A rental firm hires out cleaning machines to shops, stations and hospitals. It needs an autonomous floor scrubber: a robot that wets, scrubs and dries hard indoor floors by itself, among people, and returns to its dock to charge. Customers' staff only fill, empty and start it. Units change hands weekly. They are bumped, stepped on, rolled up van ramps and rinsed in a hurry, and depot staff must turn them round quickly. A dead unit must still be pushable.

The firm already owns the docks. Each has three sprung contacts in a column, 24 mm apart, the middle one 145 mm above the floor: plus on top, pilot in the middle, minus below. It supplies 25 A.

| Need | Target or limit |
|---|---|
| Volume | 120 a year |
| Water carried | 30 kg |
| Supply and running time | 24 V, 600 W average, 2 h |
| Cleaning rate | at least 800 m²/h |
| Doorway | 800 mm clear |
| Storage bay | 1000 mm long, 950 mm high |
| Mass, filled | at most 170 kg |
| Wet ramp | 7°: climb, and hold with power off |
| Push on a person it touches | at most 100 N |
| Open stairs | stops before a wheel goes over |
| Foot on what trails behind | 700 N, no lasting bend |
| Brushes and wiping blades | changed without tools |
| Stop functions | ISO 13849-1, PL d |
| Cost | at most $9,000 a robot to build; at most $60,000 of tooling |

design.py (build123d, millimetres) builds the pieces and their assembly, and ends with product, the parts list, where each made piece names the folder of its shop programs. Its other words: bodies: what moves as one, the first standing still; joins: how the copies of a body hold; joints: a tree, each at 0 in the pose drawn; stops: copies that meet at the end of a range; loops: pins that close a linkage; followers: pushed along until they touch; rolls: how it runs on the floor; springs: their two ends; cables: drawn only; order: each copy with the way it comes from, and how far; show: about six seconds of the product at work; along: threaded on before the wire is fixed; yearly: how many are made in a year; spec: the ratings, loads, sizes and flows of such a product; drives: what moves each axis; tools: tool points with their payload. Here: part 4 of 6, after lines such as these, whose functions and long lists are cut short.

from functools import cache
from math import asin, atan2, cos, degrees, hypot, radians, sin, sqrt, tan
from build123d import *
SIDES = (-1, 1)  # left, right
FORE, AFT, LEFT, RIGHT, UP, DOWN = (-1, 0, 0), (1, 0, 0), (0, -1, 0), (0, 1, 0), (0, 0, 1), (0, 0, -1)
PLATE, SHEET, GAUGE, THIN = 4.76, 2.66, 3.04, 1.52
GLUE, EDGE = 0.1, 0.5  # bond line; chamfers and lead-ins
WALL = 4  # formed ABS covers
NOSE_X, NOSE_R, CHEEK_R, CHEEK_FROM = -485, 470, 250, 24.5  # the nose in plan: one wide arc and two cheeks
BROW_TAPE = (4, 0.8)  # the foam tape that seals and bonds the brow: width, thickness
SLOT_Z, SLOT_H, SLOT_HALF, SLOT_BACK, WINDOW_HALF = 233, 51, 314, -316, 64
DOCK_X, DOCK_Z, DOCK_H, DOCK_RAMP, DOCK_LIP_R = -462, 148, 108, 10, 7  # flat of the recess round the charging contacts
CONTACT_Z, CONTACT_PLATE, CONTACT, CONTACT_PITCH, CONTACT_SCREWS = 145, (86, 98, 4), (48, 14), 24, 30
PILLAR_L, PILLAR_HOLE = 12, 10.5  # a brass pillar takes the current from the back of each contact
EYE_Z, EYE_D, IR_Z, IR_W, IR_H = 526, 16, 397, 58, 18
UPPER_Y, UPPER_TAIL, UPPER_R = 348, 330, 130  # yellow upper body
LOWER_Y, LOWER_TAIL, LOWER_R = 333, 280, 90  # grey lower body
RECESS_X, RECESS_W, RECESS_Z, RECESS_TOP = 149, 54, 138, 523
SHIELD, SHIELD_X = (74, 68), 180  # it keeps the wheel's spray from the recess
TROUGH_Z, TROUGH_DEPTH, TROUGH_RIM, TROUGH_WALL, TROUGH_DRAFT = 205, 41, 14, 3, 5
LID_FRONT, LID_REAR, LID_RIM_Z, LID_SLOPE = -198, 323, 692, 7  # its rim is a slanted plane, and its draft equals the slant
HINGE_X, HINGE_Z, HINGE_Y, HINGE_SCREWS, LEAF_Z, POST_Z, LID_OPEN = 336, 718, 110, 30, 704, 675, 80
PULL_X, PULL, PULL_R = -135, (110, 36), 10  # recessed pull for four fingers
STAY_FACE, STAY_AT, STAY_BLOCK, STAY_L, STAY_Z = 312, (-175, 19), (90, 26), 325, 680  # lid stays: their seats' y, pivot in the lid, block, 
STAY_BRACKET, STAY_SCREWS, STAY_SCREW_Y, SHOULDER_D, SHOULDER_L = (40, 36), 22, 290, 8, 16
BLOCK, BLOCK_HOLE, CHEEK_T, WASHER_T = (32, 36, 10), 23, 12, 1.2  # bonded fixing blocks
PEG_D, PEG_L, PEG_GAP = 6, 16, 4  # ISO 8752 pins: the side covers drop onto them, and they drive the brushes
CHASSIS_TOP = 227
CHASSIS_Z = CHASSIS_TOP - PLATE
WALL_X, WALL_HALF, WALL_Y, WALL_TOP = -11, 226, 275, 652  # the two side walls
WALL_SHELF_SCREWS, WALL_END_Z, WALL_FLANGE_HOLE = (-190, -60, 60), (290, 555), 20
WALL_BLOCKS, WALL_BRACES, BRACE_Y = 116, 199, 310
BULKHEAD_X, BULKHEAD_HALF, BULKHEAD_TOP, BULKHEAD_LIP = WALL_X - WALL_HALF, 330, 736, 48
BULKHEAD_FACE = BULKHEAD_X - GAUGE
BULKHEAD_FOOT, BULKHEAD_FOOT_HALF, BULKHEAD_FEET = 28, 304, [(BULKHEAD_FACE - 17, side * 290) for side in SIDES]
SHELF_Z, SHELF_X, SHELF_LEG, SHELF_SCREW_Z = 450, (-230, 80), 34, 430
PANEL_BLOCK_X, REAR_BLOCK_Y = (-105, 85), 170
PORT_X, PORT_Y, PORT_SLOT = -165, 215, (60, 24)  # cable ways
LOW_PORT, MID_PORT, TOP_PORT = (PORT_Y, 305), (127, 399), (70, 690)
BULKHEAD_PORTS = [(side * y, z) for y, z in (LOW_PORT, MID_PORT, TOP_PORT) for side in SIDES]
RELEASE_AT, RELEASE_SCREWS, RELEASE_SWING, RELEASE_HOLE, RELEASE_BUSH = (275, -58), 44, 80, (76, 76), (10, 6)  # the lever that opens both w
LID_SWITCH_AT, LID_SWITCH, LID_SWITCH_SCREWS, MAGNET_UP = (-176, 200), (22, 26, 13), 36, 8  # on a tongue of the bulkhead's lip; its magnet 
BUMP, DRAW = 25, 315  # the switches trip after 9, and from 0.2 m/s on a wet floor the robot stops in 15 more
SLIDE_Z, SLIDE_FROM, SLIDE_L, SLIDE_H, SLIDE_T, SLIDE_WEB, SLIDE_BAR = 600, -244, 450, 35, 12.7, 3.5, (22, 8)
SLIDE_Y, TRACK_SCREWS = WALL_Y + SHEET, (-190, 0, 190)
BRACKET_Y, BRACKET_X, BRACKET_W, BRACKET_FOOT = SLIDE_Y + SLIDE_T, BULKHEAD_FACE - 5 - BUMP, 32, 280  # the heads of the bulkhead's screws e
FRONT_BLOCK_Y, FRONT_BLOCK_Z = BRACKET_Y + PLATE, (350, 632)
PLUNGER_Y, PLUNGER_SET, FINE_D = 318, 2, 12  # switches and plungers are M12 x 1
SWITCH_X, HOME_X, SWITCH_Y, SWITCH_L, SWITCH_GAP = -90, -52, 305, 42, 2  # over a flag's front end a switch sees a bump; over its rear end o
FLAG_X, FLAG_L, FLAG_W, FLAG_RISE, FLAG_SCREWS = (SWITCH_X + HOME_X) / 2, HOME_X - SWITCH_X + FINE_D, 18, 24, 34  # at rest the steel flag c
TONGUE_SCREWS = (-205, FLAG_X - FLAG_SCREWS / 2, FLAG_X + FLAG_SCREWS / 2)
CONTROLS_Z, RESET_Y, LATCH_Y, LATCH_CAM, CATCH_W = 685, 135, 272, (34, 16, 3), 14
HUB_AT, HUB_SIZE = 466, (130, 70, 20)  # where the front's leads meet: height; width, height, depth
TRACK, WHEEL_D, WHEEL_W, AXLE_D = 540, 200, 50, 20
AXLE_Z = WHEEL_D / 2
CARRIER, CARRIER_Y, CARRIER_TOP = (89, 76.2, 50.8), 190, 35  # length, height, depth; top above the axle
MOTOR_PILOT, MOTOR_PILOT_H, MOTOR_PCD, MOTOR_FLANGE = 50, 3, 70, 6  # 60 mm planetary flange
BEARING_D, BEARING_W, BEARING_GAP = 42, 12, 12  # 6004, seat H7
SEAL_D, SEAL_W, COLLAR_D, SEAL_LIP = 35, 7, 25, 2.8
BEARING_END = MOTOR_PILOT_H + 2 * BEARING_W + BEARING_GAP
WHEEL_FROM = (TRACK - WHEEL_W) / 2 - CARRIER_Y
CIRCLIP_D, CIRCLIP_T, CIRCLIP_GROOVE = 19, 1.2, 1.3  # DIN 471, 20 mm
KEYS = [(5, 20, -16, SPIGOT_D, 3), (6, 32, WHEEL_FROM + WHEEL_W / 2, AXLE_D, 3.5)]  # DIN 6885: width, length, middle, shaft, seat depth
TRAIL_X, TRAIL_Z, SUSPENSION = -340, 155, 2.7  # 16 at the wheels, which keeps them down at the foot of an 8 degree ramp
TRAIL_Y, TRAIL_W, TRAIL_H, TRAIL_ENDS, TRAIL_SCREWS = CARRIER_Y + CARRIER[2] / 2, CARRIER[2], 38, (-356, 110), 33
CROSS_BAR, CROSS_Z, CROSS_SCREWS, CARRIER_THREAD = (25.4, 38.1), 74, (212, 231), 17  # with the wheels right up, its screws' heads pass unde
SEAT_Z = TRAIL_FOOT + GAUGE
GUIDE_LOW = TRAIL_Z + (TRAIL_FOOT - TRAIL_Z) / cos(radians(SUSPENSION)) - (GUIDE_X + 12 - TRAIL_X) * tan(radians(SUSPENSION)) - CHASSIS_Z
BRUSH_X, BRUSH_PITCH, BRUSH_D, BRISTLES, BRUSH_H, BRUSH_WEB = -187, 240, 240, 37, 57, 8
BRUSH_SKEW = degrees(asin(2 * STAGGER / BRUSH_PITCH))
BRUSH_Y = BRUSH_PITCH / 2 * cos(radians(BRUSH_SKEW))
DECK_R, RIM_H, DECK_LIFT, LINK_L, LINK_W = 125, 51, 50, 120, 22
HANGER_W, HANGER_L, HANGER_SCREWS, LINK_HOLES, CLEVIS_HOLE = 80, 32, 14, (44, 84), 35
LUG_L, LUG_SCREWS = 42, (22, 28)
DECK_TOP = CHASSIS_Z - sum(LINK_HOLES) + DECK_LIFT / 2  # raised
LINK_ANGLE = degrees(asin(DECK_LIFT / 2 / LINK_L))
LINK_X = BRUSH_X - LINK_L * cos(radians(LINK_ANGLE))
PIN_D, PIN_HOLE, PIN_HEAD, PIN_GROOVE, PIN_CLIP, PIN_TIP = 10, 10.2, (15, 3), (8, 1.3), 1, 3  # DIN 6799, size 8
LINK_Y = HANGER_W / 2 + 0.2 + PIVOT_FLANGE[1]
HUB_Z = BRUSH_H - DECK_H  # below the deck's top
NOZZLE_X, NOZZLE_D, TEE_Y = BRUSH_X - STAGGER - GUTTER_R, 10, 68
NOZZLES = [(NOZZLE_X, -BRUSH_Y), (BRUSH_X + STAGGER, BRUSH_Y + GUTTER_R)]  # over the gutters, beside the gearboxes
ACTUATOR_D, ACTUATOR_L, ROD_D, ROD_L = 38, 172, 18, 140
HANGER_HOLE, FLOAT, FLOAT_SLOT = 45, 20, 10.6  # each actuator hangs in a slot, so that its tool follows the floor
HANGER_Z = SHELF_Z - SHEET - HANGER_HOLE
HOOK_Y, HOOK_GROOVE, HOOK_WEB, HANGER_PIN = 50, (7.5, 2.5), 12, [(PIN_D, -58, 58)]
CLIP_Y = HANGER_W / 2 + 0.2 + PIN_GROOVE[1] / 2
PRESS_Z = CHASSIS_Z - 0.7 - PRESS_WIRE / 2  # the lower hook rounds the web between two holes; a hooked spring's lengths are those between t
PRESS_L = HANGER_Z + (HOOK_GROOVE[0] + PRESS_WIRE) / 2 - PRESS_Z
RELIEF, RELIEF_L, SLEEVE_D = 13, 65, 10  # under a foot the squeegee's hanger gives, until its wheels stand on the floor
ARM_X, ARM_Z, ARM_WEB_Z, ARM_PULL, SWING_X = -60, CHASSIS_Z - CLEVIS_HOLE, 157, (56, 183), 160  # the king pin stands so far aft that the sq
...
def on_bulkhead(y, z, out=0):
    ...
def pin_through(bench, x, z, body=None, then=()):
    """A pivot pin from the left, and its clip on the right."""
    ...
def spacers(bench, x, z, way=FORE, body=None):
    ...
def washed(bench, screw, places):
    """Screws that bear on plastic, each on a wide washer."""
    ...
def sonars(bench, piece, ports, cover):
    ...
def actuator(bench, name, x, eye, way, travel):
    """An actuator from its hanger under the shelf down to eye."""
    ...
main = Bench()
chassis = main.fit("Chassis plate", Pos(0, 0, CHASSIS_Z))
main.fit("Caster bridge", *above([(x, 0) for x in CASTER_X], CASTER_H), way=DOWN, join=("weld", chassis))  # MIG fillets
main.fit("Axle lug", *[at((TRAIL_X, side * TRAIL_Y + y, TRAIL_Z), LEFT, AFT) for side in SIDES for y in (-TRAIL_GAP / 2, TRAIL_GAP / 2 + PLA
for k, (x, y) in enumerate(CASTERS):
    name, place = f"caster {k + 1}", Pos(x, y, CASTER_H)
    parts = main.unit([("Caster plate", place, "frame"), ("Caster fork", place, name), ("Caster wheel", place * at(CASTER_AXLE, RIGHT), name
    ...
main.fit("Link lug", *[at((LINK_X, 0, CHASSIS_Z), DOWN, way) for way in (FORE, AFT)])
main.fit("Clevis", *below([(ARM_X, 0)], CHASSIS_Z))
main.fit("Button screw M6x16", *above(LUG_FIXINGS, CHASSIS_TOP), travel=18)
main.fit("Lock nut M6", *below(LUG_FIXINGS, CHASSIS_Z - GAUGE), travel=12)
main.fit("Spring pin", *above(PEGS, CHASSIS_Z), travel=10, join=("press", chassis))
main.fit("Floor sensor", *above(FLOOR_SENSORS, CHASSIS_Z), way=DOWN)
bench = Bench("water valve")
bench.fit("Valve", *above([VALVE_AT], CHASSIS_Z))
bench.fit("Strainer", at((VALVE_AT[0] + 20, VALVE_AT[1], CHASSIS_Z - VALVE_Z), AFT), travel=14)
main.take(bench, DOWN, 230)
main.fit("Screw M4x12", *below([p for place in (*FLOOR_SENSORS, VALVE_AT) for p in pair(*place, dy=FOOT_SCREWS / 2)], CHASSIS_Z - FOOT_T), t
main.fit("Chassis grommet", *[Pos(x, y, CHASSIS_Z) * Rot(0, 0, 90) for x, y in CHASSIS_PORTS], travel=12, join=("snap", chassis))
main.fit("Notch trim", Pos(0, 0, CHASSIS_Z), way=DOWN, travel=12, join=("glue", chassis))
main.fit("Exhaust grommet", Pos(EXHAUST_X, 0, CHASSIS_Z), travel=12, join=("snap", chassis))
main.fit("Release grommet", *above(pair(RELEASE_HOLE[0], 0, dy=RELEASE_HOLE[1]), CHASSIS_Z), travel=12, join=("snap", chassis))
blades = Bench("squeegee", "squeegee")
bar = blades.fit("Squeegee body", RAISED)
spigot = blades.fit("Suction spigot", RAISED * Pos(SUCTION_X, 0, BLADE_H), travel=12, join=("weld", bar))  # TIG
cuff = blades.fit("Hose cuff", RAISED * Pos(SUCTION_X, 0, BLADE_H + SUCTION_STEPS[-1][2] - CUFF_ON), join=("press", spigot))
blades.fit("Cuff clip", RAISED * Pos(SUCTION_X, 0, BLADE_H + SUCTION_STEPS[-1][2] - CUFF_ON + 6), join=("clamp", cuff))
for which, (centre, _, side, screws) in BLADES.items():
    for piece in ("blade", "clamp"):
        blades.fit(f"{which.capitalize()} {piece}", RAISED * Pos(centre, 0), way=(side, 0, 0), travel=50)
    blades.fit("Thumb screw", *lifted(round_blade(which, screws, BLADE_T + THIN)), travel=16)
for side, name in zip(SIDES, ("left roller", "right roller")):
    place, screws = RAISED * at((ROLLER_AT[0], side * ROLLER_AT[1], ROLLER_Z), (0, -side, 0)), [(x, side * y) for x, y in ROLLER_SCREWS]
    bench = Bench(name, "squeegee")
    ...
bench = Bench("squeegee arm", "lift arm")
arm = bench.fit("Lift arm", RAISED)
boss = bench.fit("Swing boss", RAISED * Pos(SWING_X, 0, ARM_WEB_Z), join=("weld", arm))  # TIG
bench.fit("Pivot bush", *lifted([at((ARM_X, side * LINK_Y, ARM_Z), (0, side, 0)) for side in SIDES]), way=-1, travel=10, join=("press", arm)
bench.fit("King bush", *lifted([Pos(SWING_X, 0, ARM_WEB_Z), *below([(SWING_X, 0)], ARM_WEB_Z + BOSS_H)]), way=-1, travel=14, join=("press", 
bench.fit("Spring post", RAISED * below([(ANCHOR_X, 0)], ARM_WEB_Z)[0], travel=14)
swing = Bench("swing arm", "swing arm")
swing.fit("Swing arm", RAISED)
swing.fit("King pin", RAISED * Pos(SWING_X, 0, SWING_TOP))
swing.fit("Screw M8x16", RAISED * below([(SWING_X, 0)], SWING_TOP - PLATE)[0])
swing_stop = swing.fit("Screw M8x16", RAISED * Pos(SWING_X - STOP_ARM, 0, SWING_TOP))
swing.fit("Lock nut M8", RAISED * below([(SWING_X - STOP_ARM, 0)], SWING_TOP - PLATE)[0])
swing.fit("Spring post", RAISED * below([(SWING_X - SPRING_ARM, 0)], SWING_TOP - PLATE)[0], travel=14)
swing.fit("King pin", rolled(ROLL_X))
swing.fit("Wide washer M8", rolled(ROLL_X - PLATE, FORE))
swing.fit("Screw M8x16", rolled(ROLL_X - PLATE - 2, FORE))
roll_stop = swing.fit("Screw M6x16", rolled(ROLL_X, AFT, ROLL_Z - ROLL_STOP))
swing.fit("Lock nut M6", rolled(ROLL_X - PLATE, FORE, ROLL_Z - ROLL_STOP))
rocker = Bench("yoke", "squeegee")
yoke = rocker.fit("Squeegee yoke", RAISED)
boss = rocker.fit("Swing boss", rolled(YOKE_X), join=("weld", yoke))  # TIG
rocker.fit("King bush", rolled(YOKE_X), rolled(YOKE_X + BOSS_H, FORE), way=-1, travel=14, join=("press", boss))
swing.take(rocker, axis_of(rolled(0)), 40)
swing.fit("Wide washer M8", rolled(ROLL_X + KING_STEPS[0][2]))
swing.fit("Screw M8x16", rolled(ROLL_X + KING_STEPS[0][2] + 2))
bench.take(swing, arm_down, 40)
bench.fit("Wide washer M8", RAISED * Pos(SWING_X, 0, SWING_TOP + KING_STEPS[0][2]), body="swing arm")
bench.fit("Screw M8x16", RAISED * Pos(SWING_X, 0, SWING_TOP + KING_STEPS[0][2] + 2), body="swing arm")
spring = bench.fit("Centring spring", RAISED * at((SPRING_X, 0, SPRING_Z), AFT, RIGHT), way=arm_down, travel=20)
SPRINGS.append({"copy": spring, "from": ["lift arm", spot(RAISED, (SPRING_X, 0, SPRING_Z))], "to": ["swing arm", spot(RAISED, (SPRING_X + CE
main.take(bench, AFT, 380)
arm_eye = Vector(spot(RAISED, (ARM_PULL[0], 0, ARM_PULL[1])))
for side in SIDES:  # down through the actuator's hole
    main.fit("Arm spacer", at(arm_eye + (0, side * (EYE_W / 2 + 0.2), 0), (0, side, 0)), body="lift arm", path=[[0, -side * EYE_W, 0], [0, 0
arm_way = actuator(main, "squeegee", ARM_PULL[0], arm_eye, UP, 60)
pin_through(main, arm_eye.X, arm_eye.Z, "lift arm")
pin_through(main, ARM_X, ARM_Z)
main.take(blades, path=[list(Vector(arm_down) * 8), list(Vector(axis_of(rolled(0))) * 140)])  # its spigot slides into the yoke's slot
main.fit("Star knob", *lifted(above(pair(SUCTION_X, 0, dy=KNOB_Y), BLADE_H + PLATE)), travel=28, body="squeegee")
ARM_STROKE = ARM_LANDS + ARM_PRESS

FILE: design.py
joint("squeegee relief", "slide", "frame", "squeegee hanger", (ARM_PULL[0], HANGER_SCREWS, SHELF_Z), DOWN, [0, RELIEF], holds_by="load")
joint("squeegee float", "turn-slide", "squeegee hanger", "squeegee actuator", (ARM_PULL[0], 0, HANGER_Z), UP, {"slide": [0, FLOAT], "turn": [-1, 1]}, about=RIGHT, holds_by="load", after={"squeegee relief": 0, "squeegee lift": ARM_STROKE})
joint("squeegee lift", "slide", "squeegee actuator", "squeegee rod", arm_eye, arm_way, [0, ARM_STROKE], after={"squeegee relief": 0})
LOOPS.append({"between": ["squeegee rod", "lift arm"], "at": list(arm_eye), "axis": RIGHT})
STOPS += [{"joint": "squeegee swing", "at": side * SWING, "between": [swing_stop, arm]} for side in SIDES]
STOPS += [{"joint": "squeegee roll", "at": side * ROLL, "between": [roll_stop, yoke]} for side in SIDES]

# Drive axle
trail, arms = Bench("drive axle", "drive axle"), []
trail.fit("Cross bar", Pos(CARRIER[0] / 2, 0, CROSS_Z))
for side, name in zip(SIDES, ("left", "right")):
    module, wheel = at((0, side * CARRIER_Y, AXLE_Z), (0, side, 0), (-side, 0, 0)), name + " wheel"
    along, inward, outward = lambda z: module * Pos(0, 0, z), (0, -side, 0), (0, side, 0)
    bench = Bench(name + " drive", trail.body)
    carrier = bench.fit("Wheel carrier", module)
    bench.fit("Shaft seal", along(CARRIER[2] - SEAL_LIP - SEAL_W), way=inward, travel=55, join=("press", carrier))
    for z in (BEARING_END - BEARING_W, MOTOR_PILOT_H):
        bench.unit([("Bearing outer ring", along(z), bench.body), ("Bearing inner ring", along(z), wheel)], inward, 50)
        if z > MOTOR_PILOT_H:
            bench.fit("Outer spacer", along(z - BEARING_GAP), way=inward)
            bench.fit("Inner spacer", along(z - BEARING_GAP), way=inward, body=wheel)
    axle = bench.fit("Axle", module, way=outward, travel=90, body=wheel)
    bench.fit("Circlip", along(MOTOR_PILOT_H - CIRCLIP_T), way=inward, body=wheel, join=("snap", axle))
    bench.fit("Motor key", module * key_place(*KEYS[0]), travel=8, body=wheel)
    bench.fit("Wheel key", module * key_place(*KEYS[1]), travel=8, body=wheel)
    motor = bench.unit([("Wheel motor", module, bench.body), ("Wheel motor output", module, wheel)], inward, 40)
    bench.fit("Screw M5x16", *[module * at((x, y, -MOTOR_FLANGE), DOWN) for x, y in MOTOR_SCREWS], travel=18)
    tyre = bench.fit("Wheel", along(WHEEL_FROM), travel=60, body=wheel)
    bench.fit("Wide washer M8", along(WHEEL_FROM + WHEEL_W), body=wheel)
    bench.fit("Screw M8x20", along(WHEEL_FROM + WHEEL_W + 2), body=wheel, join=("glue", axle))  # threadlocker
    arms.append(bench.fit("Trailing arm", Pos(0, side * TRAIL_Y)))
    bench.fit("Pivot bush", *[at((TRAIL_X, side * TRAIL_Y + k * TRAIL_W / 2, TRAIL_Z), (0, -k, 0)) for k in SIDES], way=-1, travel=10, join=("press", arms[-1]))
    bench.fit("Screw M8x16", *above(pair(0, side * TRAIL_Y, dx=TRAIL_SCREWS), SEAT_Z), travel=20)
    trail.take(bench, FORE, 60)
    trail.fit("Screw M8x40", *[at((CARRIER[0] / 2 + CROSS_BAR[0], side * y, CROSS_Z), AFT) for y in CROSS_SCREWS], travel=45)
    joint(wheel, "hinge", trail.body, wheel, (0, side * TRACK / 2, AXLE_Z), RIGHT)
    DRIVES.append({"joint": wheel, "by": motor, "rated": 25, "peak": 36, "speed": 450, "brake": True})  # 0.8 N m x 40 x 80%, and 18 A at the most; 75 rpm, 0.8 m/s
    ROLLING.append([wheel, tyre])
shafts = main.fit("Guide shaft", *above(GUIDES, CHASSIS_Z), way=DOWN, travel=35)
main.fit("Screw M8x16", *above(GUIDES, CHASSIS_TOP), travel=20)
springs = main.fit("Wheel spring", *above(GUIDES, SEAT_Z), way=DOWN, travel=130)
main.take(trail, DOWN, 190)
for side in SIDES:
    place = at((TRAIL_X, side * (TRAIL_Y + TRAIL_GRIP / 2), TRAIL_Z), (0, side, 0), UP)
    bolt = main.fit("Axle pin", place, travel=TRAIL_GRIP + 8)
    main.fit("E-clip", place * Pos(0, 0, -TRAIL_GRIP - 0.1 - PIN_CLIP), way=DOWN, travel=14, join=("snap", bolt))
washers = main.fit("Wide washer M8", *below(GUIDES, CHASSIS_Z + GUIDE_LOW), travel=20)
main.fit("Lock nut M8", *below(GUIDES, CHASSIS_Z + GUIDE_LOW - 2), travel=20)
joint("suspension", "hinge", "frame", trail.body, (TRAIL_X, TRAIL_Y, TRAIL_Z), LEFT, [-SUSPENSION, SUSPENSION], holds_by="load")
STOPS += [{"joint": "suspension", "at": SUSPENSION, "between": [arms[1], shafts[1]]}, {"joint": "suspension", "at": -SUSPENSION, "between": [arms[1], washers[1]]}]
SPRINGS += [{"copy": spring, "from": ["frame", [x, y, CHASSIS_Z]], "to": [trail.body, [x, y, SEAT_Z]]} for spring, (x, y) in zip(springs, GUIDES)]

# Brush deck, raised
DECK, bench = Pos(BRUSH_X, 0, DECK_TOP), Bench("brush deck", "deck")
deck = bench.fit("Deck plate", DECK)
rims = [bench.fit("Deck rim", DECK * Pos(0, 0, -GAUGE) * Rot(0, 0, turn - BRUSH_SKEW), way=DOWN, join=("weld", deck)) for turn in (0, 180)]  # TIG stitches
bench.fit("Splash skirt", DECK * Pos(0, 0, -GAUGE - RIM_H) * Rot(0, 0, -BRUSH_SKEW), way=DOWN, travel=15, join=("clamp", *rims))
bench.fit("Link lug", DECK, DECK * Rot(0, 0, 180))
bench.fit("Screw M6x16", *[DECK * p for p in above(corners(*LUG_SCREWS), GAUGE)], travel=18)
bench.fit("Lock nut M6", *[DECK * p for p in below(corners(*LUG_SCREWS), -GAUGE)], travel=14)
bench.fit("Nozzle", *[Pos(*point, DECK_TOP) * Rot(0, 0, turn) for point, turn in zip(NOZZLES, (90, 180))], travel=12)
bench.fit("Hose tee", Pos(NOZZLE_X, TEE_Y, DECK_TOP), travel=12)
bench.fit("Thin nut M10", *below([*NOZZLES, (NOZZLE_X, TEE_Y)], DECK_TOP - GAUGE), travel=12)
deck_eye = Vector(BRUSH_X, 0, DECK_TOP + LINK_HOLES[1])
deck_way = actuator(bench, "deck", BRUSH_X, deck_eye, UP, 40)
spacers(bench, BRUSH_X, deck_eye.Z)
for level, hole, frame_hole in zip(("lower", "upper"), LINK_HOLES, LINK_HOLES[::-1]):
    for side, name in zip(SIDES, ("left", "right")):
        pivot, far = Vector(LINK_X, side * LINK_Y, CHASSIS_Z - frame_hole), Vector(BRUSH_X, side * LINK_Y, DECK_TOP + hole)
        link = Bench(f"{level} {name} link", f"{level} {name} link")
        plate = link.fit("Link", at(pivot, (0, side, 0), far - pivot))
        link.fit("Pivot bush", *[at(point, (0, side, 0)) for point in (pivot, far)], way=-1, travel=10, join=("press", plate))
        bench.take(link, (0, side, 0), 20)
        joint(link.name, "hinge", "frame", link.body, pivot, RIGHT, [0, 2 * LINK_ANGLE])
        if (level, name) == ("lower", "left"):
            joint("deck level", "hinge", link.body, "deck", far, RIGHT, [-2 * LINK_ANGLE, 0])
        else:
            LOOPS.append({"between": [link.body, "deck"], "at": list(far), "axis": RIGHT})
    pin_through(bench, BRUSH_X, DECK_TOP + hole)
for centre, turn, name in zip(BRUSH_CENTRES, (0, 180), ("left brush", "right brush")):
    place = DECK * Pos(centre) * Rot(0, 0, turn)
    motor = bench.unit([("Brush motor", place, "deck"), ("Brush motor shaft", place, name)], UP, 45)
    bench.fit("Button screw M5x12", *[place * p for p in below(BRUSH_MOTOR_SCREWS, -GAUGE)], travel=14)
    driver = Bench(name + " hub", name)
    hub = driver.fit("Brush hub", place * Pos(0, 0, HUB_Z))
    driver.fit("Spring pin", *[place * p for p in above(HUB_PINS, HUB_Z - PEG_L / 2)], way=DOWN, travel=12, join=("press", hub))
    magnets = driver.fit("Magnet", *[place * p for p in above(HUB_MAGNETS, HUB_Z)], travel=12, join=("glue", hub))
    bench.take(driver, DOWN, 40)
    bench.fit("Wide washer M8", place * below([(0, 0)], HUB_Z - BRUSH_WEB)[0], body=name)
    bench.fit("Screw M8x20", place * below([(0, 0)], HUB_Z - BRUSH_WEB - 2)[0], body=name, join=("glue", motor[1]))  # threadlocker
    _, keeper = bench.unit([(piece, place * Pos(0, 0, HUB_Z), name) for piece in ("Brush", "Brush ring")], DOWN, 50)
    JOINS += [[magnet, keeper, "magnet"] for magnet in magnets]
    joint(name, "hinge", "deck", name, spot(place), UP)
    DRIVES.append({"joint": name, "by": motor, "rated": 5, "peak": 12, "speed": 1200})  # 0.48 N m x 15 x 75%; 200 rpm
main.take(bench, DOWN, 330)
for hole in LINK_HOLES:
    pin_through(main, LINK_X, CHASSIS_Z - hole, then=[[25, 0, hole - 26], [0, -260, 0]])  # over the trailing arm
joint("deck float", "turn-slide", "frame", "deck actuator", (BRUSH_X, 0, HANGER_Z), UP, {"slide": [0, FLOAT], "turn": [-1, 1]}, about=RIGHT, holds_by="load", after={"deck lift": DECK_LIFT})
joint("deck lift", "slide", "deck actuator", "deck rod", deck_eye, deck_way, [0, DECK_LIFT])
LOOPS.append({"between": ["deck rod", "deck"], "at": list(deck_eye), "axis": RIGHT})

# Battery and upper frame
main.fit("Battery pad", *above(pair(BATTERY_X, 0, dy=WALL_Y - 2 - PAD[1] / 2), CHASSIS_TOP), join=("glue", chassis))
main.fit("Battery cradle", *above(pair(BATTERY_X, 0, dy=CRADLE_Y), CHASSIS_TOP))
main.fit("Button screw M5x8", *above(CRADLE_FIXINGS, CHASSIS_TOP + THIN), travel=12)
BATTERY_PLACE = Pos(BATTERY_X, 0, CHASSIS_TOP + PAD[2])
main.fit("Battery", BATTERY_PLACE, travel=200)
PAD_IN = STRAP_PAD / 2 + 5
for side in SIDES:  # the pads are put on the battery first, and the strap comes down onto them
    places = Pos(0, side * (BATTERY[1] / 2 - PAD_IN), BATTERY[2]), at((0, side * BATTERY[1] / 2, BATTERY[2] - PAD_IN), (0, side, 0), AFT)
    pads = main.fit("Strap pad", *[BATTERY_PLACE * place for place in places], travel=20)
    main.fit("Battery strap", Pos(BATTERY_X, 0, CHASSIS_TOP) * Rot(0, 0, 90 - 90 * side), travel=200, join=("glue", *pads))
main.fit("Star knob", *above(BATTERY_SCREWS, CHASSIS_TOP + GAUGE), travel=28)
SWITCH_Z = SLIDE_Z + FLAG_RISE + SWITCH_GAP
for side, name, switches in zip(SIDES, ("left", "right"), ((SWITCH_X, HOME_X), (SWITCH_X,))):
    bench = Bench(name + " wall")
    wall = bench.fit("Side wall", at((WALL_X, side * WALL_Y, CHASSIS_TOP), (0, side, 0), (-side, 0, 0)))
    nuts = below([(WALL_X + k * x, side * y) for k in SIDES for x, y in ((WALL_BLOCKS, FRAME_BLOCK_Y), (WALL_BRACES, BRACE_Y))] + [(x, side * y) for x, y in STAY_FIXINGS], WALL_TOP - SHEET)
    nuts += [at((BULKHEAD_X + SHEET, side * (WALL_Y + WALL_FLANGE_HOLE), z), AFT) for z in WALL_END_Z]
    bench.fit("Clinch nut M5", *nuts, travel=5, join=("press", wall))
    bench.fit("Stay bracket", Pos(STAY_FOOT.X, side * STAY_FACE, WALL_TOP) * Rot(0, 0, 90 - 90 * side))
    bench.fit("Button screw M5x10", *above([(x, side * y) for x, y in STAY_FIXINGS], WALL_TOP + GAUGE), travel=14)
    for number, x in enumerate(switches, 1):
        switch = Bench(f"{name} switch {number}")
        switch.fit("Bumper switch", Pos(x, side * SWITCH_Y, SWITCH_Z))
        switch.fit("Thin nut M12", Pos(x, side * SWITCH_Y, WALL_TOP), way=DOWN, travel=35)
        bench.take(switch, UP, 35)
        bench.fit("Thin nut M12", *below([(x, side * SWITCH_Y)], WALL_TOP - SHEET), travel=30)
    main.take(bench, UP, 60)
    main.fit("Button screw M6x8", *above([(x, y) for x, y in WALL_FEET if y * side > 0], CHASSIS_TOP + SHEET), path=[[0, 0, 16], [0, side * 60, 0]])
bench = Bench("shelf")
shelf = bench.fit("Shelf", Pos(0, 0, SHELF_Z))
bench.fit("Clinch nut M5", *[at((WALL_X + x, side * (WALL_Y - SHEET), SHELF_SCREW_Z), (0, -side, 0)) for x in WALL_SHELF_SCREWS for side in SIDES], travel=5, join=("press", shelf))
bench.fit("Clinch nut M5", *below(pair(TANK_GUIDE_X, 0, dx=TANK_GUIDE_SCREWS), SHELF_Z - SHEET), travel=5, join=("press", shelf))
DECK_HANGER, ARM_HANGER = (pair(x, 0, dy=HANGER_SCREWS) for x in LIFT_X)
bench.fit("Clinch nut M6", *above(DECK_HANGER, SHELF_Z), travel=5, join=("press", shelf))
hangers = [bench.fit("Hanger", *below([(x, 0)], SHELF_Z - SHEET), body=body) for x, body in zip(LIFT_X, ("frame", "squeegee hanger"))]
bench.fit("Screw M6x12", *below(DECK_HANGER, SHELF_Z - SHEET - GAUGE), travel=14)
bench.fit("Screw M6x80", *below(ARM_HANGER, SHELF_Z - SHEET - GAUGE), travel=85, body="squeegee hanger")
bench.fit("Relief sleeve", *above(ARM_HANGER, SHELF_Z - SHEET), travel=85, body="squeegee hanger")
springs = bench.fit("Relief spring", *above(ARM_HANGER, SHELF_Z), travel=85)
bench.fit("Wide washer M6", *above(ARM_HANGER, SHELF_Z + RELIEF_L), travel=15, body="squeegee hanger")
bench.fit("Lock nut M6", *above(ARM_HANGER, SHELF_Z + RELIEF_L + 1.6), travel=15, body="squeegee hanger")
SPRINGS += [{"copy": spring, "from": ["frame", [*place, SHELF_Z]], "to": ["squeegee hanger", [*place, SHELF_Z + RELIEF_L]]} for spring, place in zip(springs, ARM_HANGER)]
STOPS.append({"joint": "squeegee relief", "at": 0, "between": [hangers[1], shelf]})
bench.fit("Tank guide", Pos(TANK_GUIDE_X, 0, SHELF_Z))
bench.fit("Button screw M5x8", *above(pair(TANK_GUIDE_X, 0, dx=TANK_GUIDE_SCREWS), SHELF_Z + THIN), travel=12)
main.take(bench, UP, 260)
main.fit("Button screw M5x10", *[at((WALL_X + x, side * (WALL_Y + SHEET), SHELF_SCREW_Z), (0, side, 0)) for x in WALL_SHELF_SCREWS for side in SIDES], travel=14)
for side in SIDES:
    place = at((SLIDE_FROM, side * SLIDE_Y, SLIDE_Z), (0, side, 0), AFT)
    slide = main.unit([("Slide track", place, "frame"), ("Slide bar", place, "front")], (0, side, 0))
    main.fit("Button screw M5x6", *[at((WALL_X + x, side * WALL_Y, SLIDE_Z), (0, -side, 0)) for x in TRACK_SCREWS], travel=10)
for x, name, hanger, way in zip(LIFT_X, ("deck", "squeegee"), hangers, (FORE, AFT)):
    body = name + " actuator"
    spacers(main, x, HANGER_Z, way, body)
    bolt = main.fit("Hanger pin", at((x, 0, HANGER_Z), LEFT), travel=2 * HOOK_Y, body=body)
    main.fit("E-clip", *[at((x, side * (CLIP_Y - PIN_CLIP / 2), HANGER_Z), (0, side, 0), UP) for side in SIDES], way=DOWN, travel=14, body=body, join=("snap", bolt))
    hooks = pair(x, 0, dy=HOOK_Y)
    springs = main.fit("Pressure spring", *above(hooks, PRESS_Z), way=way, travel=20)
    SPRINGS += [{"copy": spring, "from": ["frame", [*hook, PRESS_Z]], "to": [body, [*hook, PRESS_Z + PRESS_L]]} for spring, hook in zip(springs, hooks)]
    STOPS += [{"joint": name + " float.slide", "at": end, "between": [bolt, hanger]} for end in (0, FLOAT)]

# Tanks; their fittings are spin-welded in
TANKS = [Pos(0, side * TANK_Y, CHASSIS_TOP) for side in SIDES]
FLOATS = [place * level * Pos(0, 0, FLOAT_BOSS[-1][2]) for place, level in zip(TANKS, FLOAT_PLACES)]
HATCH_PLACE, LIPS = TANKS[0] * Pos(0, 0, TANK_H + MOUTH_FLANGE[1]), [place * Pos(FILLER_X, 0, TANK_H + FILLER_H) for place in TANKS]
tanks, barbs, necks = [], [], []

for side, piece, place, level in zip(SIDES, ("Recovery tank", "Clean tank"), TANKS, FLOATS):
    bench = Bench(piece.lower())
    tanks.append(bench.fit(piece, place))
    barbs.append(bench.fit("Drain barb", place * drain_place(side), travel=10, join=("weld", tanks[-1])))
    if side < 0:
        collar = bench.fit("Hatch collar", HATCH_PLACE, travel=MOUTH_H, join=("weld", tanks[-1]))  # an extruded bead round its flange
        bench.fit("Insert M6", *[HATCH_PLACE * p for p in above(HATCH_KNOBS, 0)], travel=16, join=("press", collar))  # set in hot
    else:
        bench.fit("Outlet elbow", place * OUTLET_PLACE, travel=10, join=("weld", tanks[-1]))
    necks.append(bench.fit("Filler neck", place * Pos(FILLER_X, 0, TANK_H), travel=10, join=("weld", tanks[-1])))
    bench.fit("Float boss", place * FLOAT_PLACES[side > 0], travel=12, join=("weld", tanks[-1]))
    bench.fit("Float switch", level, travel=80)
    main.take(bench, UP, 470)
main.fit("Tank strap", Pos(WALL_X - WALL_BRACES, 0, WALL_TOP))
brace = main.fit("Rear brace", Pos(0, 0, WALL_TOP))
SADDLE_X, SADDLE_Y = 283, 56
main.fit("Wire saddle", Pos(WALL_X + WALL_BRACES, SADDLE_Y, WALL_TOP + PLATE), join=("glue", brace))
RELEASE = Pos(*RELEASE_AT, WALL_TOP + PLATE)
release = main.unit([("Release base", RELEASE, "frame"), ("Release lever", RELEASE * Pos(RELEASE_PIVOT), "brake release")], UP)
main.fit("Button screw M5x10", *above(pair(*RELEASE_AT, dy=RELEASE_SCREWS / 2), WALL_TOP + PLATE + 4), travel=14)
joint("brake release", "hinge", "frame", "brake release", spot(RELEASE, RELEASE_PIVOT), RIGHT, [0, RELEASE_SWING], holds_by=release, after={"lid": LID_OPEN})  # raised, it keeps the lid from shutting
for k, thick in zip(SIDES, (SHEET, PLATE)):
    main.fit("Button screw M5x10", *above(pair(WALL_X + k * WALL_BRACES, 0, dy=BRACE_Y), WALL_TOP + thick), travel=14)
HATCH_TOP = HATCH_PLACE * Pos(0, 0, HATCH[2])
VACUUM_PLACE = HATCH_TOP * Pos(VACUUM_X, 0, FOAM_SET)
bench = Bench("hatch")
hatch = bench.fit("Hatch", HATCH_PLACE)
bench.fit("Insert M5", *[HATCH_PLACE * p for p in HATCH_INSERTS], travel=10, join=("press", hatch))  # set in hot
bench.fit("Float screen", HATCH_PLACE * Pos(VACUUM_X, 0), way=DOWN, join=("glue", hatch))
bench.fit("Baffle", HATCH_PLACE, way=DOWN)
bench.fit("Button screw M5x8", *[HATCH_PLACE * p for p in below(BAFFLE_SCREWS, -THIN)], travel=12)
bench.fit("Vacuum gasket", HATCH_TOP * Pos(VACUUM_X, 0), join=("glue", hatch))
bench.fit("Motor spacer", *[HATCH_TOP * p for p in above(VACUUM_SCREWS, 0)], travel=10)
vacuum = bench.fit("Vacuum motor", VACUUM_PLACE)
bench.fit("Screw M5x16", *[VACUUM_PLACE * p for p in above(circle(VACUUM_PCD, 3), VACUUM_FOOT)], travel=18)
EXHAUST = VACUUM_PLACE * at(MUFFLER_END, RIGHT, (1, 0, -1))  # down and aft, into the gap between the tanks
bend = bench.fit("Exhaust elbow", EXHAUST, travel=30, join=("press", vacuum))
bench.fit("Elbow clip", EXHAUST * Pos(0, 0, -12) * Rot(0, 0, 180), along=bend, join=("clamp", bend))
main.fit("Hatch gasket", HATCH_PLACE * Pos(0, 0, -FOAM_SET))
main.take(bench, UP, 140)
main.fit("Star knob", *[HATCH_TOP * p for p in above(HATCH_KNOBS, 0)], travel=28)
main.fit("Filler cap", LIPS[1], travel=20)
main.fit("Basket", LIPS[0] * Pos(0, 0, -FILLER_H), travel=BASKET_H + 25, join=("rests", necks[0]))
bench, NECK_MOUTH = Bench("gooseneck"), Vector(spot(LIPS[0], NECK_END))
neck = bench.fit("Gooseneck", LIPS[0])
bench.fit("O-ring", LIPS[0] * Pos(0, 0, NECK_PLUG[0][1] / 2), way=DOWN, travel=30)
bench.fit("Ring nut", LIPS[0] * Pos(0, 0, NECK_PLUG[1][2]), along=neck)
cuff = bench.fit("Hose cuff", at(NECK_MOUTH - NECK_WAY * CUFF_ON, NECK_WAY), join=("press", neck))
bench.fit("Cuff clip", at(NECK_MOUTH - NECK_WAY * (CUFF_ON - 6), NECK_WAY, NECK_WAY.cross(Vector(RIGHT))), travel=50, join=("clamp", cuff))
main.take(bench, UP, 60)

# Electrics on the bulkhead
bench = Bench("electrics")
bulkhead = bench.fit("Bulkhead", Pos(BULKHEAD_X, 0, 0))
bench.fit("Clinch nut M4", *[at((BULKHEAD_X, y, z), AFT) for y, z in BULKHEAD_NUTS], *below(LID_SWITCH_FIXINGS, BULKHEAD_TOP - GAUGE), travel=5, join=("press", bulkhead))
bench.fit("Standoff", *[on_bulkhead(y, z, -GAUGE) for y, z in BOARD_POSTS], way=AFT, travel=14, join=("press", bulkhead))
bench.fit("Bulkhead grommet", *[on_bulkhead(y, z, -GAUGE) for y, z in BULKHEAD_PORTS], travel=12, join=("snap", bulkhead))
for name, (middle, *_) in UNITS.items():
    bench.fit(name, on_bulkhead(*middle))
    bench.fit("Screw M4x10", *[on_bulkhead(y, z, EAR_T) for y, z in unit_screws(name)], travel=14)
BOARD_PLACE = on_bulkhead(*BOARD_AT, STANDOFF_L - GAUGE)
bench.fit("Controller board", BOARD_PLACE)
bench.fit("Screw M3x6", *[BOARD_PLACE * p for p in above(corners(*BOARD_HOLES), BOARD[2])], travel=10)
bench.fit("Isolator", at((BULKHEAD_FACE, 0, CONTROLS_Z), AFT, RIGHT), way=FORE, travel=45)
bench.fit("Reset button", at((BULKHEAD_FACE, RESET_Y, CONTROLS_Z), AFT), way=FORE, travel=25)
bench.fit("Panel nut", *[at((BULKHEAD_X, y, z), AFT) for y, z in CONTROLS[:2]])
bench.fit("Lid switch", Pos(*LID_SWITCH_AT, BULKHEAD_TOP))
bench.fit("Screw M4x10", *above(LID_SWITCH_FIXINGS, BULKHEAD_TOP + EAR_T), travel=14)
bench.fit("Scanner bracket", Pos(BULKHEAD_FACE, 0, SCANNER_TOP), way=FORE)
bench.fit("Screw M4x10", *[on_bulkhead(y, z, GAUGE) for y, z in SCANNER_FIXINGS], travel=14)
bench.fit("Scanner", Pos(SCANNER_X, 0, SCANNER_TOP), way=DOWN)
bench.fit("Screw M4x10", *above([(SCANNER_X + x, y) for x, y in SCANNER_SCREWS], SCANNER_TOP + GAUGE), travel=14)
main.take(bench, path=[[-10, 0, 0], [0, 0, 6], [-250, 0, 0]])  # over the ends of the slides
BUMP_STOPS = main.fit("Screw M5x16", *[on_bulkhead(side * (WALL_Y + WALL_FLANGE_HOLE), z) for side in SIDES for z in WALL_END_Z], travel=18)
main.fit("Button screw M5x8", *above(BULKHEAD_FEET, CHASSIS_TOP + GAUGE), travel=12)

# Front
bench = Bench("front", "front")
front = bench.fit("Front cover", Pos())
floor = bench.fit("Slot floor", Pos(0, 0, SLOT_Z - WALL), way=AFT, travel=260, join=("glue", front))
roof = bench.fit("Slot roof", Pos(0, 0, SLOT_Z + SLOT_H), way=AFT, travel=260, join=("glue", front))
bench.fit("Slot wall", *[at((SLOT_BACK, side * (SLOT_HALF + WINDOW_HALF) / 2, SLOT_Z + SLOT_H / 2), AFT, RIGHT) for side in SIDES], travel=100, join=("glue", floor, roof))
sonars(bench, "Sonar horn", PORTS, front)
DROP_PLACES = [Pos(0, 0, SLOT_Z + SLOT_H + WALL) * place for place in DROPS]
bench.fit("Drop sensor", *DROP_PLACES, travel=20, join=("glue", roof))
HUB = at((NOSE_X + WALL + GLUE, 0, HUB_AT), AFT, RIGHT)
bench.fit("Front hub", HUB, join=("glue", front))
LOOP_SADDLE = Pos(-340, -240, SLOT_Z + SLOT_H + WALL) * Rot(0, 0, -45)  # the front's service loops start here
bench.fit("Wire saddle", LOOP_SADDLE, join=("glue", roof))
CAMERA, RECEIVER = (at((NOSE_X + 2, 0, z), FORE, LEFT) for z in (EYE_Z, IR_Z))
bench.fit("Camera", CAMERA, way=AFT, join=("glue", front))
bench.fit("Dock receiver", RECEIVER, way=AFT, join=("glue", front))
DOCK = at((DOCK_X, 0, CONTACT_Z), FORE, LEFT)
bench.fit("Contact plate", DOCK)
bench.fit("Contact", *[DOCK * Pos(0, k * CONTACT_PITCH, CONTACT_PLATE[2]) for k in (-1, 0, 1)])
bench.fit("Screw M4x12", *[DOCK * p for p in below(CONTACT_HOLES, -WALL)], travel=14)
bench.fit("Pillar", *[DOCK * p for p in below(PILLARS, CONTACT_PLATE[2])], travel=16)
bench.fit("Button screw M5x8", *[DOCK * p for p in below(PILLARS, CONTACT_PLATE[2] - PILLAR_L)], travel=12)
brackets, cheeks = [], []
for side in SIDES:
    inward = (0, -side, 0)
    for x, z in BRACKET_HOLES[:2]:
        place = Pos(x, side * FRONT_BLOCK_Y, z) * Rot(90 - 90 * side, 0, 0)
        cheeks.append(bench.fit("Cheek block", place, way=inward, travel=30, join=("glue", front)))
        bench.fit("Insert M5", at(place.position, inward), travel=12, join=("press", cheeks[-1]))  # set in hot
    brackets.append(bench.fit("Front bracket", at((0, side * (BRACKET_Y + PLATE / 2) + PLATE / 2, 0), LEFT, AFT), way=AFT, travel=80))
    bench.fit("Button screw M5x10", *[at((x, side * BRACKET_Y, z), inward) for x, z in BRACKET_HOLES[:2]], travel=14)
tape = bench.fit("Brow tape", Pos(), way=axis_of(shoulder().location), travel=30, join=("glue", front))
bench.fit("Brow", shoulder(BROW_TAPE[1]).location, travel=30, join=("glue", tape))
edge, _ = bench.unit([(piece, Pos(), "front") for piece in ("Safety edge", "Edge rail")], DOWN, 30)
JOINS.append([edge, front, "glue"])
for side, name, (y, z), block in zip(SIDES, ("left", "right"), PLUNGERS, cheeks[::2]):
    place = at((BULKHEAD_FACE, y, z), AFT)
    _, push = main.unit([("Plunger", place, "frame"), ("Plunger pin", place, name + " plunger")], FORE, 80)
    main.fit("Thin nut M12", at((BULKHEAD_X, y, z), AFT, UP), travel=75)
    joint(name + " plunger", "slide", "frame", name + " plunger", spot(place), AFT, [-PLUNGER_SET, BUMP])
    FOLLOWERS.append({"joint": name + " plunger", "between": [push, block], "toward": -1})
for side, name in zip(SIDES, ("left latch", "right latch")):  # they are fitted with the front drawn out, and go home with it here
    place = at((BULKHEAD_FACE, side * LATCH_Y, CONTROLS_Z), AFT, (0, side, 0))
    latch = bench.unit([("Latch body", place, "frame"), ("Latch cam", place, name)], (0, -side, 0), 40)
    joint(name, "hinge", "frame", name, spot(place), (-side, 0, 0), [0, 90], holds_by=latch)
main.take(bench, FORE, 260)
main.fit("Panel nut", *[at((BULKHEAD_X, y, z), AFT) for y, z in CONTROLS[2:]])
main.fit("Button screw M5x10", *[at((TONGUE_SCREWS[0], side * FRONT_BLOCK_Y, SLIDE_Z), (0, side, 0)) for side in SIDES], travel=14, body="front")
for side in SIDES:
    main.fit("Bumper flag", Pos(FLAG_X, side * FRONT_BLOCK_Y, SLIDE_Z) * Rot(0, 0, 90 - 90 * side), way=(0, side, 0), body="front")
    main.fit("Button screw M5x12", *[at((x, side * (FRONT_BLOCK_Y + THIN), SLIDE_Z), (0, side, 0)) for x in TONGUE_SCREWS[1:]], travel=16, body="front")
joint("front", "slide", "frame", "front", (SLIDE_FROM, SLIDE_Y + SLIDE_T / 2, SLIDE_Z), AFT, [-DRAW, BUMP], after={"left latch": 90, "right latch": 90})
STOPS += [{"joint": "front", "at": BUMP, "between": [brackets[0], BUMP_STOPS[0]]}, {"joint": "front", "at": -DRAW, "between": slide}]

# Lid stays
STAY_WAY = (STAY_EYE - STAY_FOOT).normalized()
for side, name in zip(SIDES, ("left stay", "right stay")):
    inward, plane = (0, -side, 0), Vector(0, side * (STAY_FACE - SHOULDER_L / 2), 0)
    parts = (("Stay tube", STAY_FOOT, name), ("Stay rod", STAY_EYE, name + " rod"))
    stay = main.unit([(piece, at(eye + plane, STAY_WAY, Vector(RIGHT).cross(STAY_WAY)), body) for piece, eye, body in parts], UP)
    main.fit("Shoulder screw", at(STAY_FOOT + (0, side * STAY_FACE, 0), inward), path=[[0, -side * 28, 0], [0, 0, 120]])
    main.fit("Lock nut M6", at(STAY_FOOT + (0, side * (STAY_FACE + GAUGE), 0), (0, side, 0)))
    joint(name + " pivot", "hinge", "frame", name, STAY_FOOT + plane, RIGHT, [-17, 0])
    joint(name, "slide", name, name + " rod", STAY_EYE + plane, STAY_WAY, [0, STAY_STROKE])
    LOOPS.append({"between": [name + " rod", "lid"], "at": list(STAY_EYE + plane), "axis": RIGHT})

# Sides, rear and lid
for side, name, barb in zip(SIDES, ("Left", "Right"), barbs):
    bench, inward = Bench(name.lower() + " side"), (0, -side, 0)
    frame = bench.fit(name + " frame", Pos())
    panel = bench.fit(name + " panel", Pos(), way=inward, travel=80, join=("glue", frame))
    bench.fit(name + " strip", Pos(), way=inward, join=("glue", frame))
    trough = bench.fit("Hose trough", at((RECESS_X, side * (LOWER_Y - WALL - GLUE), 0), inward, (side, 0, 0)), join=("glue", panel))
    bench.fit("Recess shield", at((SHIELD_X, side * (LOWER_Y - WALL - GLUE), TROUGH_Z - 1 - SHIELD[1] / 2), AFT, inward), way=inward, join=("glue", panel))
    bench.fit("Hose holder", Pos(RECESS_X, side * (LOWER_Y - WALL - TROUGH_DEPTH), HOLDER_Z) * Rot(0, 0, 90 - 90 * side), way=(0, side, 0), travel=60, join=("glue", trough))
    bench.fit("Cover block", *[at((WALL_X + k * WALL_BLOCKS, side * (UPPER_Y - WALL), WALL_TOP), UP, inward) for k in SIDES], way=inward, join=("glue", frame))
    bench.fit("Cover block", *[at((x, side * (LOWER_Y - WALL), CHASSIS_TOP + PEG_GAP), UP, inward) for x in PANEL_BLOCK_X], way=inward, join=("glue", panel))
    main.take(bench, path=[[0, 0, 10], [0, side * 90, 0]])  # down onto its pegs; two screws under the lid hold it
    washed(main, "Screw M5x16", above([(WALL_X + k * WALL_BLOCKS, side * FRAME_BLOCK_Y) for k in SIDES], WALL_TOP + BLOCK[2]))
    tap, turn, knob = name.lower() + " drain valve", Rot(0, 0, 90 - 90 * side), at((RECESS_X, side * DRAIN_HOSE_Y, TAP_Z), (0, side, 0), UP)
    valve = main.unit([("Drain valve", Pos(RECESS_X, side * DRAIN_HOSE_Y, 0) * turn, "frame"), ("Drain knob", knob, tap)], (0, side, 0))
    hose = main.fit("Drain hose", Pos(RECESS_X, side * DRAIN_Y, 0) * turn, in_place="threaded", join=("clamp", barb, valve[0]))
    main.fit("Hose clip", Pos(RECESS_X, side * DRAIN_Y, DRAIN_TURN_Z + 6), along=hose, join=("clamp", hose))
    main.fit("Band clip", Pos(RECESS_X, side * DRAIN_HOSE_Y, DRAIN_CAP[1] - 14), along=hose, join=("clamp", hose))
    joint(tap, "hinge", "frame", tap, spot(knob), RIGHT, [0, 90], holds_by=valve)
bench = Bench("rear")
rear = bench.fit("Rear cover", Pos())
bench.fit("Cover block", *[at((LOWER_TAIL - WALL, side * REAR_BLOCK_Y, CHASSIS_Z), DOWN, FORE) for side in SIDES], way=FORE, join=("glue", rear))
sonars(bench, "Rear horn", REAR_PORTS, rear)
main.take(bench, AFT, 90)
washed(main, "Screw M5x16", below(pair(REAR_BLOCK_X, 0, dy=REAR_BLOCK_Y), CHASSIS_Z - BLOCK[2]))
seal = main.fit("Top seal", Pos(), join=("glue", bulkhead))
bench = Bench("lid", "lid")
lid = bench.fit("Lid", LID.location)
for piece, place in (("Stop button", STOP_PLACES[0]), ("Stop button", STOP_PLACES[1]), ("Beacon", BEACON_PLACE), ("Touch panel", TOUCH_PLACE)):
    bench.fit(piece, place, travel=NECK_L + 5)
    bench.fit("Panel nut", place * at((0, 0, -WALL - 0.04), DOWN), travel=NECK_L)
bench.fit("Wire saddle", on_lid(SADDLE_X, SADDLE_Y) * at((0, 0, -WALL - GLUE), DOWN, RIGHT), travel=20, join=("glue", lid))

slope = radians(LID_SLOPE)
wall = Vector((LID_FRONT - LID_REAR + WALL + GLUE) / cos(slope) + MAGNET_UP * tan(slope), LID_SWITCH_AT[1], MAGNET_UP)  # the inside of the lid's front wall
bench.fit("Lid magnet", LID.location * at(wall, (cos(slope), 0, -sin(slope)), (sin(slope), 0, cos(slope))), travel=20, join=("glue", lid))
STAY_SEATS = [at(STAY_EYE + (0, side * STAY_FACE, 0), (0, -side, 0), LID.x_dir * side) for side in SIDES]
for seat in STAY_SEATS:
    block = bench.fit("Stay block", seat, travel=20, join=("glue", lid))
    bench.fit("Insert M6", seat, travel=16, join=("press", block))  # set in hot
for side in SIDES:
    place = Pos(HINGE_X, side * HINGE_Y, HINGE_Z)
    hinge = bench.unit([("Hinge post", place, "frame"), ("Hinge leaf", place, "lid")], AFT, 20)
bench.fit("Hinge backer", at((LID_REAR - WALL, 0, LEAF_Z), FORE, RIGHT), travel=20, join=("glue", lid))
bench.fit("Button screw M5x12", *[at((LID_REAR - WALL - GAUGE, y, LEAF_Z), FORE) for y in HINGE_HOLES], travel=16)
main.take(bench, UP, 100)
main.fit("Screw M5x16", *[at((UPPER_TAIL + 5, y, POST_Z), AFT) for y in HINGE_HOLES], travel=18)
for side, seat in zip(SIDES, STAY_SEATS):
    path = [[0, -side * 40, 0], [0, 0, 10], [PULL_X - 21 - STAY_EYE.X, 0, 0], [0, side * (65 - STAY_FACE), 0], [21, 0, 0], [0, 0, 100]]
    main.fit("Shoulder screw", seat, body="lid", path=path)
main.fit("Finger pull", PULL_PLACE, travel=25, body="lid", join=("glue", lid))
joint("lid", "hinge", "frame", "lid", (HINGE_X, HINGE_Y, HINGE_Z), RIGHT, [0, LID_OPEN], holds_by=hinge)
STOPS += [{"joint": "lid", "at": 0, "between": [lid, seal]}, {"joint": "lid", "at": LID_OPEN, "between": stay}]


# ---------------------------------------------------------------- cables and hoses
CABLES = []
POWER, WHEEL, MOTOR, CHARGE, TRUNK = 8, 9, 7, 6, 7  # outer diameters: a core of 16 mm2, a wheel motor's phases and brake, two cores of 1.5 mm2, a core of 6 mm2, twelve signal cores
MULTI, LEAD, SIGNAL, BOWDEN, WATER, AIR = 5, 4, 3, 5, 10, 44  # leads of four to eight cores, of two or three, screened sensor leads; the brake release; hoses
RED, BLACK, GREY, ORANGE = "red rubber", "black rubber", "grey rubber", "orange rubber"
UNDER_Z, ROOF_Z = CHASSIS_Z - 13, SLOT_Z + SLOT_H + WALL  # the run under the chassis; the slot's roof, on which the front's service loops lie


def cable(d, finish, *way, body="frame", bend=3.5):
    """A cable through these corners, each rounded to so many diameters. A name in the way hands it on to that body."""
    points = []
    for step in way:
        if isinstance(step, str):
            body = step
        else:
            points.append((body, Vector(step)))
    ways = [(b - a).normalized() for (_, a), (_, b) in zip(points, points[1:])]
    through = [(*points[0], ways[0])]
    for (body, corner), before, after in zip(points[1:], ways, ways[1:]):
        leg = bend * d * tan(radians(before.get_angle(after) / 2))
        for point, direction in ((corner - before * leg, before), (corner + after * leg, after)):
            if (point - through[-1][1]).length > 1:
                through.append((body, point, direction))
    through.append((*points[-1], ways[-1]))
    CABLES.append({"d": d, "finish": finish, "through": [[body, [round(v, 2) for v in point], [round(v, 4) for v in direction]] for body, point, direction in through]})


def socket(name, number, lane):
    """The way into a unit's terminal or socket, the board's plug or the front hub, from the plane x = lane."""
    if name == "board":
        end = spot(BOARD_PLACE, (*BOARD_PLUGS[number], BOARD[2]))
    elif name == "hub":
        end = spot(HUB, HUB_SOCKETS[number - 1])
    else:
        end = spot(on_bulkhead(*UNITS[name][0]), unit_sockets(name)[number - 1][0])
    return [(lane, *end[1:]), end]


def link(d, finish, lane, start, end, *via):
    """From one socket to another, in the plane x = lane."""
    cable(d, finish, *socket(*start, lane)[::-1], *[(lane, *point) for point in via], *socket(*end, lane))


def low_port(y, lane, under=UNDER_Z, beside=0):
    """Up through the chassis and forward through the bulkhead; beside: how far off the middle of the ports."""
    return [(PORT_X + beside, y, under + beside), (PORT_X + beside, y, LOW_PORT[1] + beside), (lane, y, LOW_PORT[1] + beside)]


def top_port(y, lane, z):
    """Forward through the bulkhead, and down under the front's shoulder."""
    return [(-205, y, TOP_PORT[1]), (-280, y, TOP_PORT[1]), (lane, y, z)]


def over_strap(side, y, z, port):
    """Inward along the tanks' strap, and up toward a top port."""
    return [(-196, side * y, z), (-196, side * (port + 40), z), (-182, side * (port + 2), 682)]


def tail(place, back, length=14):
    return [spot(place, (0, 0, -back)), spot(place, (0, 0, -back - length))]


def round_nose(side, z, x, y, top):
    """Along the inside of the front cover's cheek, and up behind the slot's wall."""
    return [*[nose_point(side * bearing, 11) + (0, 0, z) for bearing in (40, 52)], (x, side * y, z), (x, side * y, top)]


def off_contact(side, k, z):
    """From the pillar of a charging contact, across the back of the recess and past the caster's bridge."""
    start = Vector(DOCK_X - CONTACT_PLATE[2] + PILLAR_L + 2, side * 5, CONTACT_Z + k * CONTACT_PITCH)
    return [start, start + (7, side * 20, 0), (start.X - 1.5, side * 100, z), (start.X - 1.5, side * 146, z), nose_point(side * 28, 9) + (0, 0, z)]


# Supply
for post, number, colour in zip(BATTERY_POSTS, (5, 3), (RED, BLACK)):
    start = spot(BATTERY_PLACE, post)
    cable(POWER, colour, start, (-314, *start[1:]), *socket("Fuse box", number, -314))
for y, number, lane, bow in ((-12, 4, -370, -48), (12, 2, -314, -40)):
    cable(POWER, RED, (BULKHEAD_FACE - 30, y, CONTROLS_Z - 12), (-308, y, CONTROLS_Z - 12), (lane, bow, 600), *socket("Fuse box", number, lane))
link(POWER, RED, -371, ("Fuse box", 1), ("Contactor", 1), (-49, 430))
link(POWER, RED, -352, ("Contactor", 2), ("Tool driver", 1))
link(POWER, RED, -342, ("Contactor", 3), ("Wheel driver", 1))
link(POWER, BLACK, -323, ("Fuse box", 6), ("Tool driver", 2))
link(POWER, BLACK, -321, ("Fuse box", 7), ("Wheel driver", 2))
link(CHARGE, RED, -334, ("Charge diode", 2), ("Fuse box", 9))
link(LEAD, GREY, -296, ("Fuse box", 10), ("Converter", 3), (-47, 380), (40, 386))
link(LEAD, GREY, -331, ("Fuse box", 11), ("Safety relay", 7), (-181, 440))
link(LEAD, GREY, -333, ("Safety relay", 1), ("board", "supply"), (78, 405), (190, 391))
link(LEAD, GREY, -317, ("Converter", 1), ("Computer", 1), (238, 392))
SCANNER_PLUGS = [(SCANNER_X + dx, SCANNER_W / 2, SCANNER_Z + 35) for dx in (20, 0, -20)]
cable(LEAD, GREY, *socket("Converter", 2, SCANNER_PLUGS[0][0])[::-1], Vector(SCANNER_PLUGS[0]) + (0, 50, 0), SCANNER_PLUGS[0])

# Bus
link(LEAD, BLACK, -319, ("Computer", 5), ("Wheel driver", 5), (36, 622))
link(LEAD, BLACK, -303, ("Wheel driver", 6), ("Tool driver", 7), (-68, 588))
link(LEAD, BLACK, -325, ("Tool driver", 6), ("board", "bus"), (23, 459))
for start, d, colour, end in ((SCANNER_PLUGS[1], LEAD, BLACK, socket("Computer", 2, -312)), (SCANNER_PLUGS[2], MULTI, ORANGE, socket("Safety relay", 3, -350))):
    cable(d, colour, start, Vector(start) + (0, 30, 0), Vector(start) + (0, 30, 70), *end)

# Motors, and the release of the wheels' brakes
for side, wheel, encoder, brush, lanes in ((-1, 4, 9, 5, (-324, -344, -337)), (1, 3, 8, 4, (-352, -305, -343))):
    for d, colour, (_, up, along), y, lane, number, rise in ((WHEEL, ORANGE, MOTOR_SOCKET, PORT_Y - 10, lanes[0], wheel, 34), (MULTI, GREY, ENCODER_SOCKET, PORT_Y - 1, lanes[1], encoder, 20)):
        top, across = Vector(0, side * (CARRIER_Y + along), AXLE_Z + up), [(lane, y, 375), (lane, -60, 398)] if side > 0 else []
        cable(d, colour, "drive axle", top, top + (0, 0, rise), top + (-60, side * 10, rise), "frame", (-60 - rise * 1.5, side * y, 190), *low_port(side * y, lane, 190), *across, *socket("Wheel driver", number, lane))
    top, y = Vector(BRUSH_X, side * BRUSH_Y, DECK_TOP + BRUSH_MOTOR_H), side * (PORT_Y - 21)
    cable(MOTOR, BLACK, "deck", top, top + (0, 0, 45), "frame", (BRUSH_X, y, top.Z + 45), (BRUSH_X, y, LOW_PORT[1]), (lanes[2], y, LOW_PORT[1]),
          *([(lanes[2], y, 375), (lanes[2], -100, 405)] if side > 0 else []), *socket("Tool driver", brush, lanes[2]))
    start, tab, x = Vector(spot(RELEASE, (-28, side * 6, 5))), Vector(RELEASE_TAB[0], side * (CARRIER_Y + RELEASE_TAB[2]), AXLE_Z + RELEASE_TAB[1]), 89 + 4 * side
    hole = Vector(RELEASE_HOLE[0], side * RELEASE_HOLE[1], CHASSIS_Z)
    cable(BOWDEN, BLACK, start, start + (-30, 0, 0), (x + 50, -22, start.Z + 3 - 3 * side), (x, -22, start.Z + 3 - 3 * side), (x, -22, 410), (82, side * 30 - 22, 330),
          hole + (0, 0, 45), hole - (0, 0, 25), "drive axle", tab + (0, 0, 30), tab, bend=8)
SOCKET_Z, PORT_Z, OUT = HANGER_Z - ACTUATOR_SOCKET, MID_PORT[1], ACTUATOR_D / 2 * cos(radians(45))
cable(MULTI, BLACK, "deck actuator", (BRUSH_X - OUT, OUT, SOCKET_Z), "frame", (BRUSH_X - 30, 30, SOCKET_Z), (BRUSH_X - 30, 115, PORT_Z), (-290, 115, PORT_Z), (-343, -81, 412), *socket("Tool driver", 8, -332))
cable(MULTI, BLACK, "squeegee actuator", (ARM_PULL[0] + OUT, OUT, SOCKET_Z), "frame", (ARM_PULL[0] + 24, 24, SOCKET_Z), (ARM_PULL[0] + 24, 70, SOCKET_Z), (ARM_PULL[0], 95, SOCKET_Z + 15),
      (ARM_PULL[0], 105, 428), (-150, 135, 428), (-205, 135, PORT_Z), (-300, 135, PORT_Z), (-327, -102, 390), *socket("Tool driver", 9, -362))
start = Vector(spot(VACUUM_PLACE, VACUUM_SOCKET))
cable(MOTOR, BLACK, start, start + (0, 35, 0), (-150, -60, 705), *top_port(-60, -320, 619), *socket("Tool driver", 3, -317))

# Safety relay; what is on the lid runs along it to the hinges, and back over the clean tank
link(MULTI, ORANGE, -351, ("Safety relay", 11), ("Contactor", 4), (6, 584))
link(TRUNK, ORANGE, -334, ("Safety relay", 13), ("Wheel driver", 7), (-101, 566))
link(MULTI, ORANGE, -342, ("Safety relay", 6), ("Tool driver", 10))
link(LEAD, ORANGE, -336, ("Safety relay", 2), ("board", "stop"), (88, 425))
cable(SIGNAL, ORANGE, (BULKHEAD_FACE - 30, RESET_Y, CONTROLS_Z), (-290, RESET_Y, CONTROLS_Z), (-343, 89, 607), *socket("Safety relay", 8, -325))
for k, (start, along, d, colour, end, z) in enumerate((
        (tail(STOP_PLACES[0], NECK_L, 18), [(200, -240, 730), (205, 11, 728)], MULTI, ORANGE, socket("Safety relay", 10, -360), 604),
        (tail(TOUCH_PLACE, SHORT_NECK, 26), [(230, 20, 710), (230, 53, 710)], LEAD, BLACK, socket("Computer", 4, -320), 634),
        (tail(BEACON_PLACE, SHORT_NECK, 18), [(200, 40, 742)], LEAD, GREY, socket("board", "beacon", -306), 652),
        (tail(STOP_PLACES[1], NECK_L, 18), [(200, 240, 730), (205, 101, 728)], MULTI, ORANGE, socket("Safety relay", 9, -337), 613))):
    y = SADDLE_Y + 5.2 * (k - 1.5)
    cable(d, colour, "lid", *start, *along, (258, y, 722), (305, y, 722), "frame", (305, y, 676), (-150, y, 676), *top_port(y, end[0][0], z), *end)
for x, side, (y, run), port, z, end in (
        (SWITCH_X, -1, (268, 674), 90, 652, socket("Safety relay", 12, -331)),
        (SWITCH_X, 1, (268, 674), 90, 656, socket("Safety relay", 4, -339)),
        (HOME_X, -1, (262, 669), 80, 626, [(-359, -44, 530), *socket("Safety relay", 18, -359)])):
    start = Vector(x, side * (SWITCH_Y - FINE_D / 2), SWITCH_Z + SWITCH_L - 4)
    cable(LEAD, ORANGE, start, (x, side * y, start.Z), (x - 32, side * y, run), *over_strap(side, y, run, port), *top_port(side * port, end[0][0], z), *end)
start = Vector(spot(RELEASE, RELEASE_SOCKET))
cable(LEAD, ORANGE, start, (start.X, -215, start.Z), (200, -256, 664), *over_strap(-1, 256, 664, 70), *top_port(-70, -359, 621), (-359, -26, 556), *socket("Safety relay", 15, -359))
start = Vector(LID_SWITCH_AT[0] + LID_SWITCH[0] / 2, LID_SWITCH_AT[1], BULKHEAD_TOP + LID_SWITCH[2] / 2)
cable(LEAD, ORANGE, start, start + (20, 0, 0), (-145, 120, 705), (-165, 72, TOP_PORT[1]), *top_port(72, -331, 613), (-331, 38, 562), *socket("Safety relay", 17, -331))

# The front: its sensors meet in the hub; trunks, camera, charging cores and edge have loops for its whole travel
for port, number, lane in zip(PORTS, (3, 5, 2, 6, 1, 7, 8, 14), (-442, -442, -442, -442, -442, -442, -426, -410)):
    side, way = SIDES[port.position.Y > 0], tail(port, SONAR_SEAT + SONAR_L, 16)
    if port.position.Z < CHASSIS_Z:
        way += [*round_nose(side, 155, -303, 278, ROOF_Z + 46), (-385, side * 215, 377)]
    elif way[1][0] > -330:
        way += [(-385, side * 215, 485)]
    cable(SIGNAL, GREY, *way, *socket("hub", number, lane), body="front")
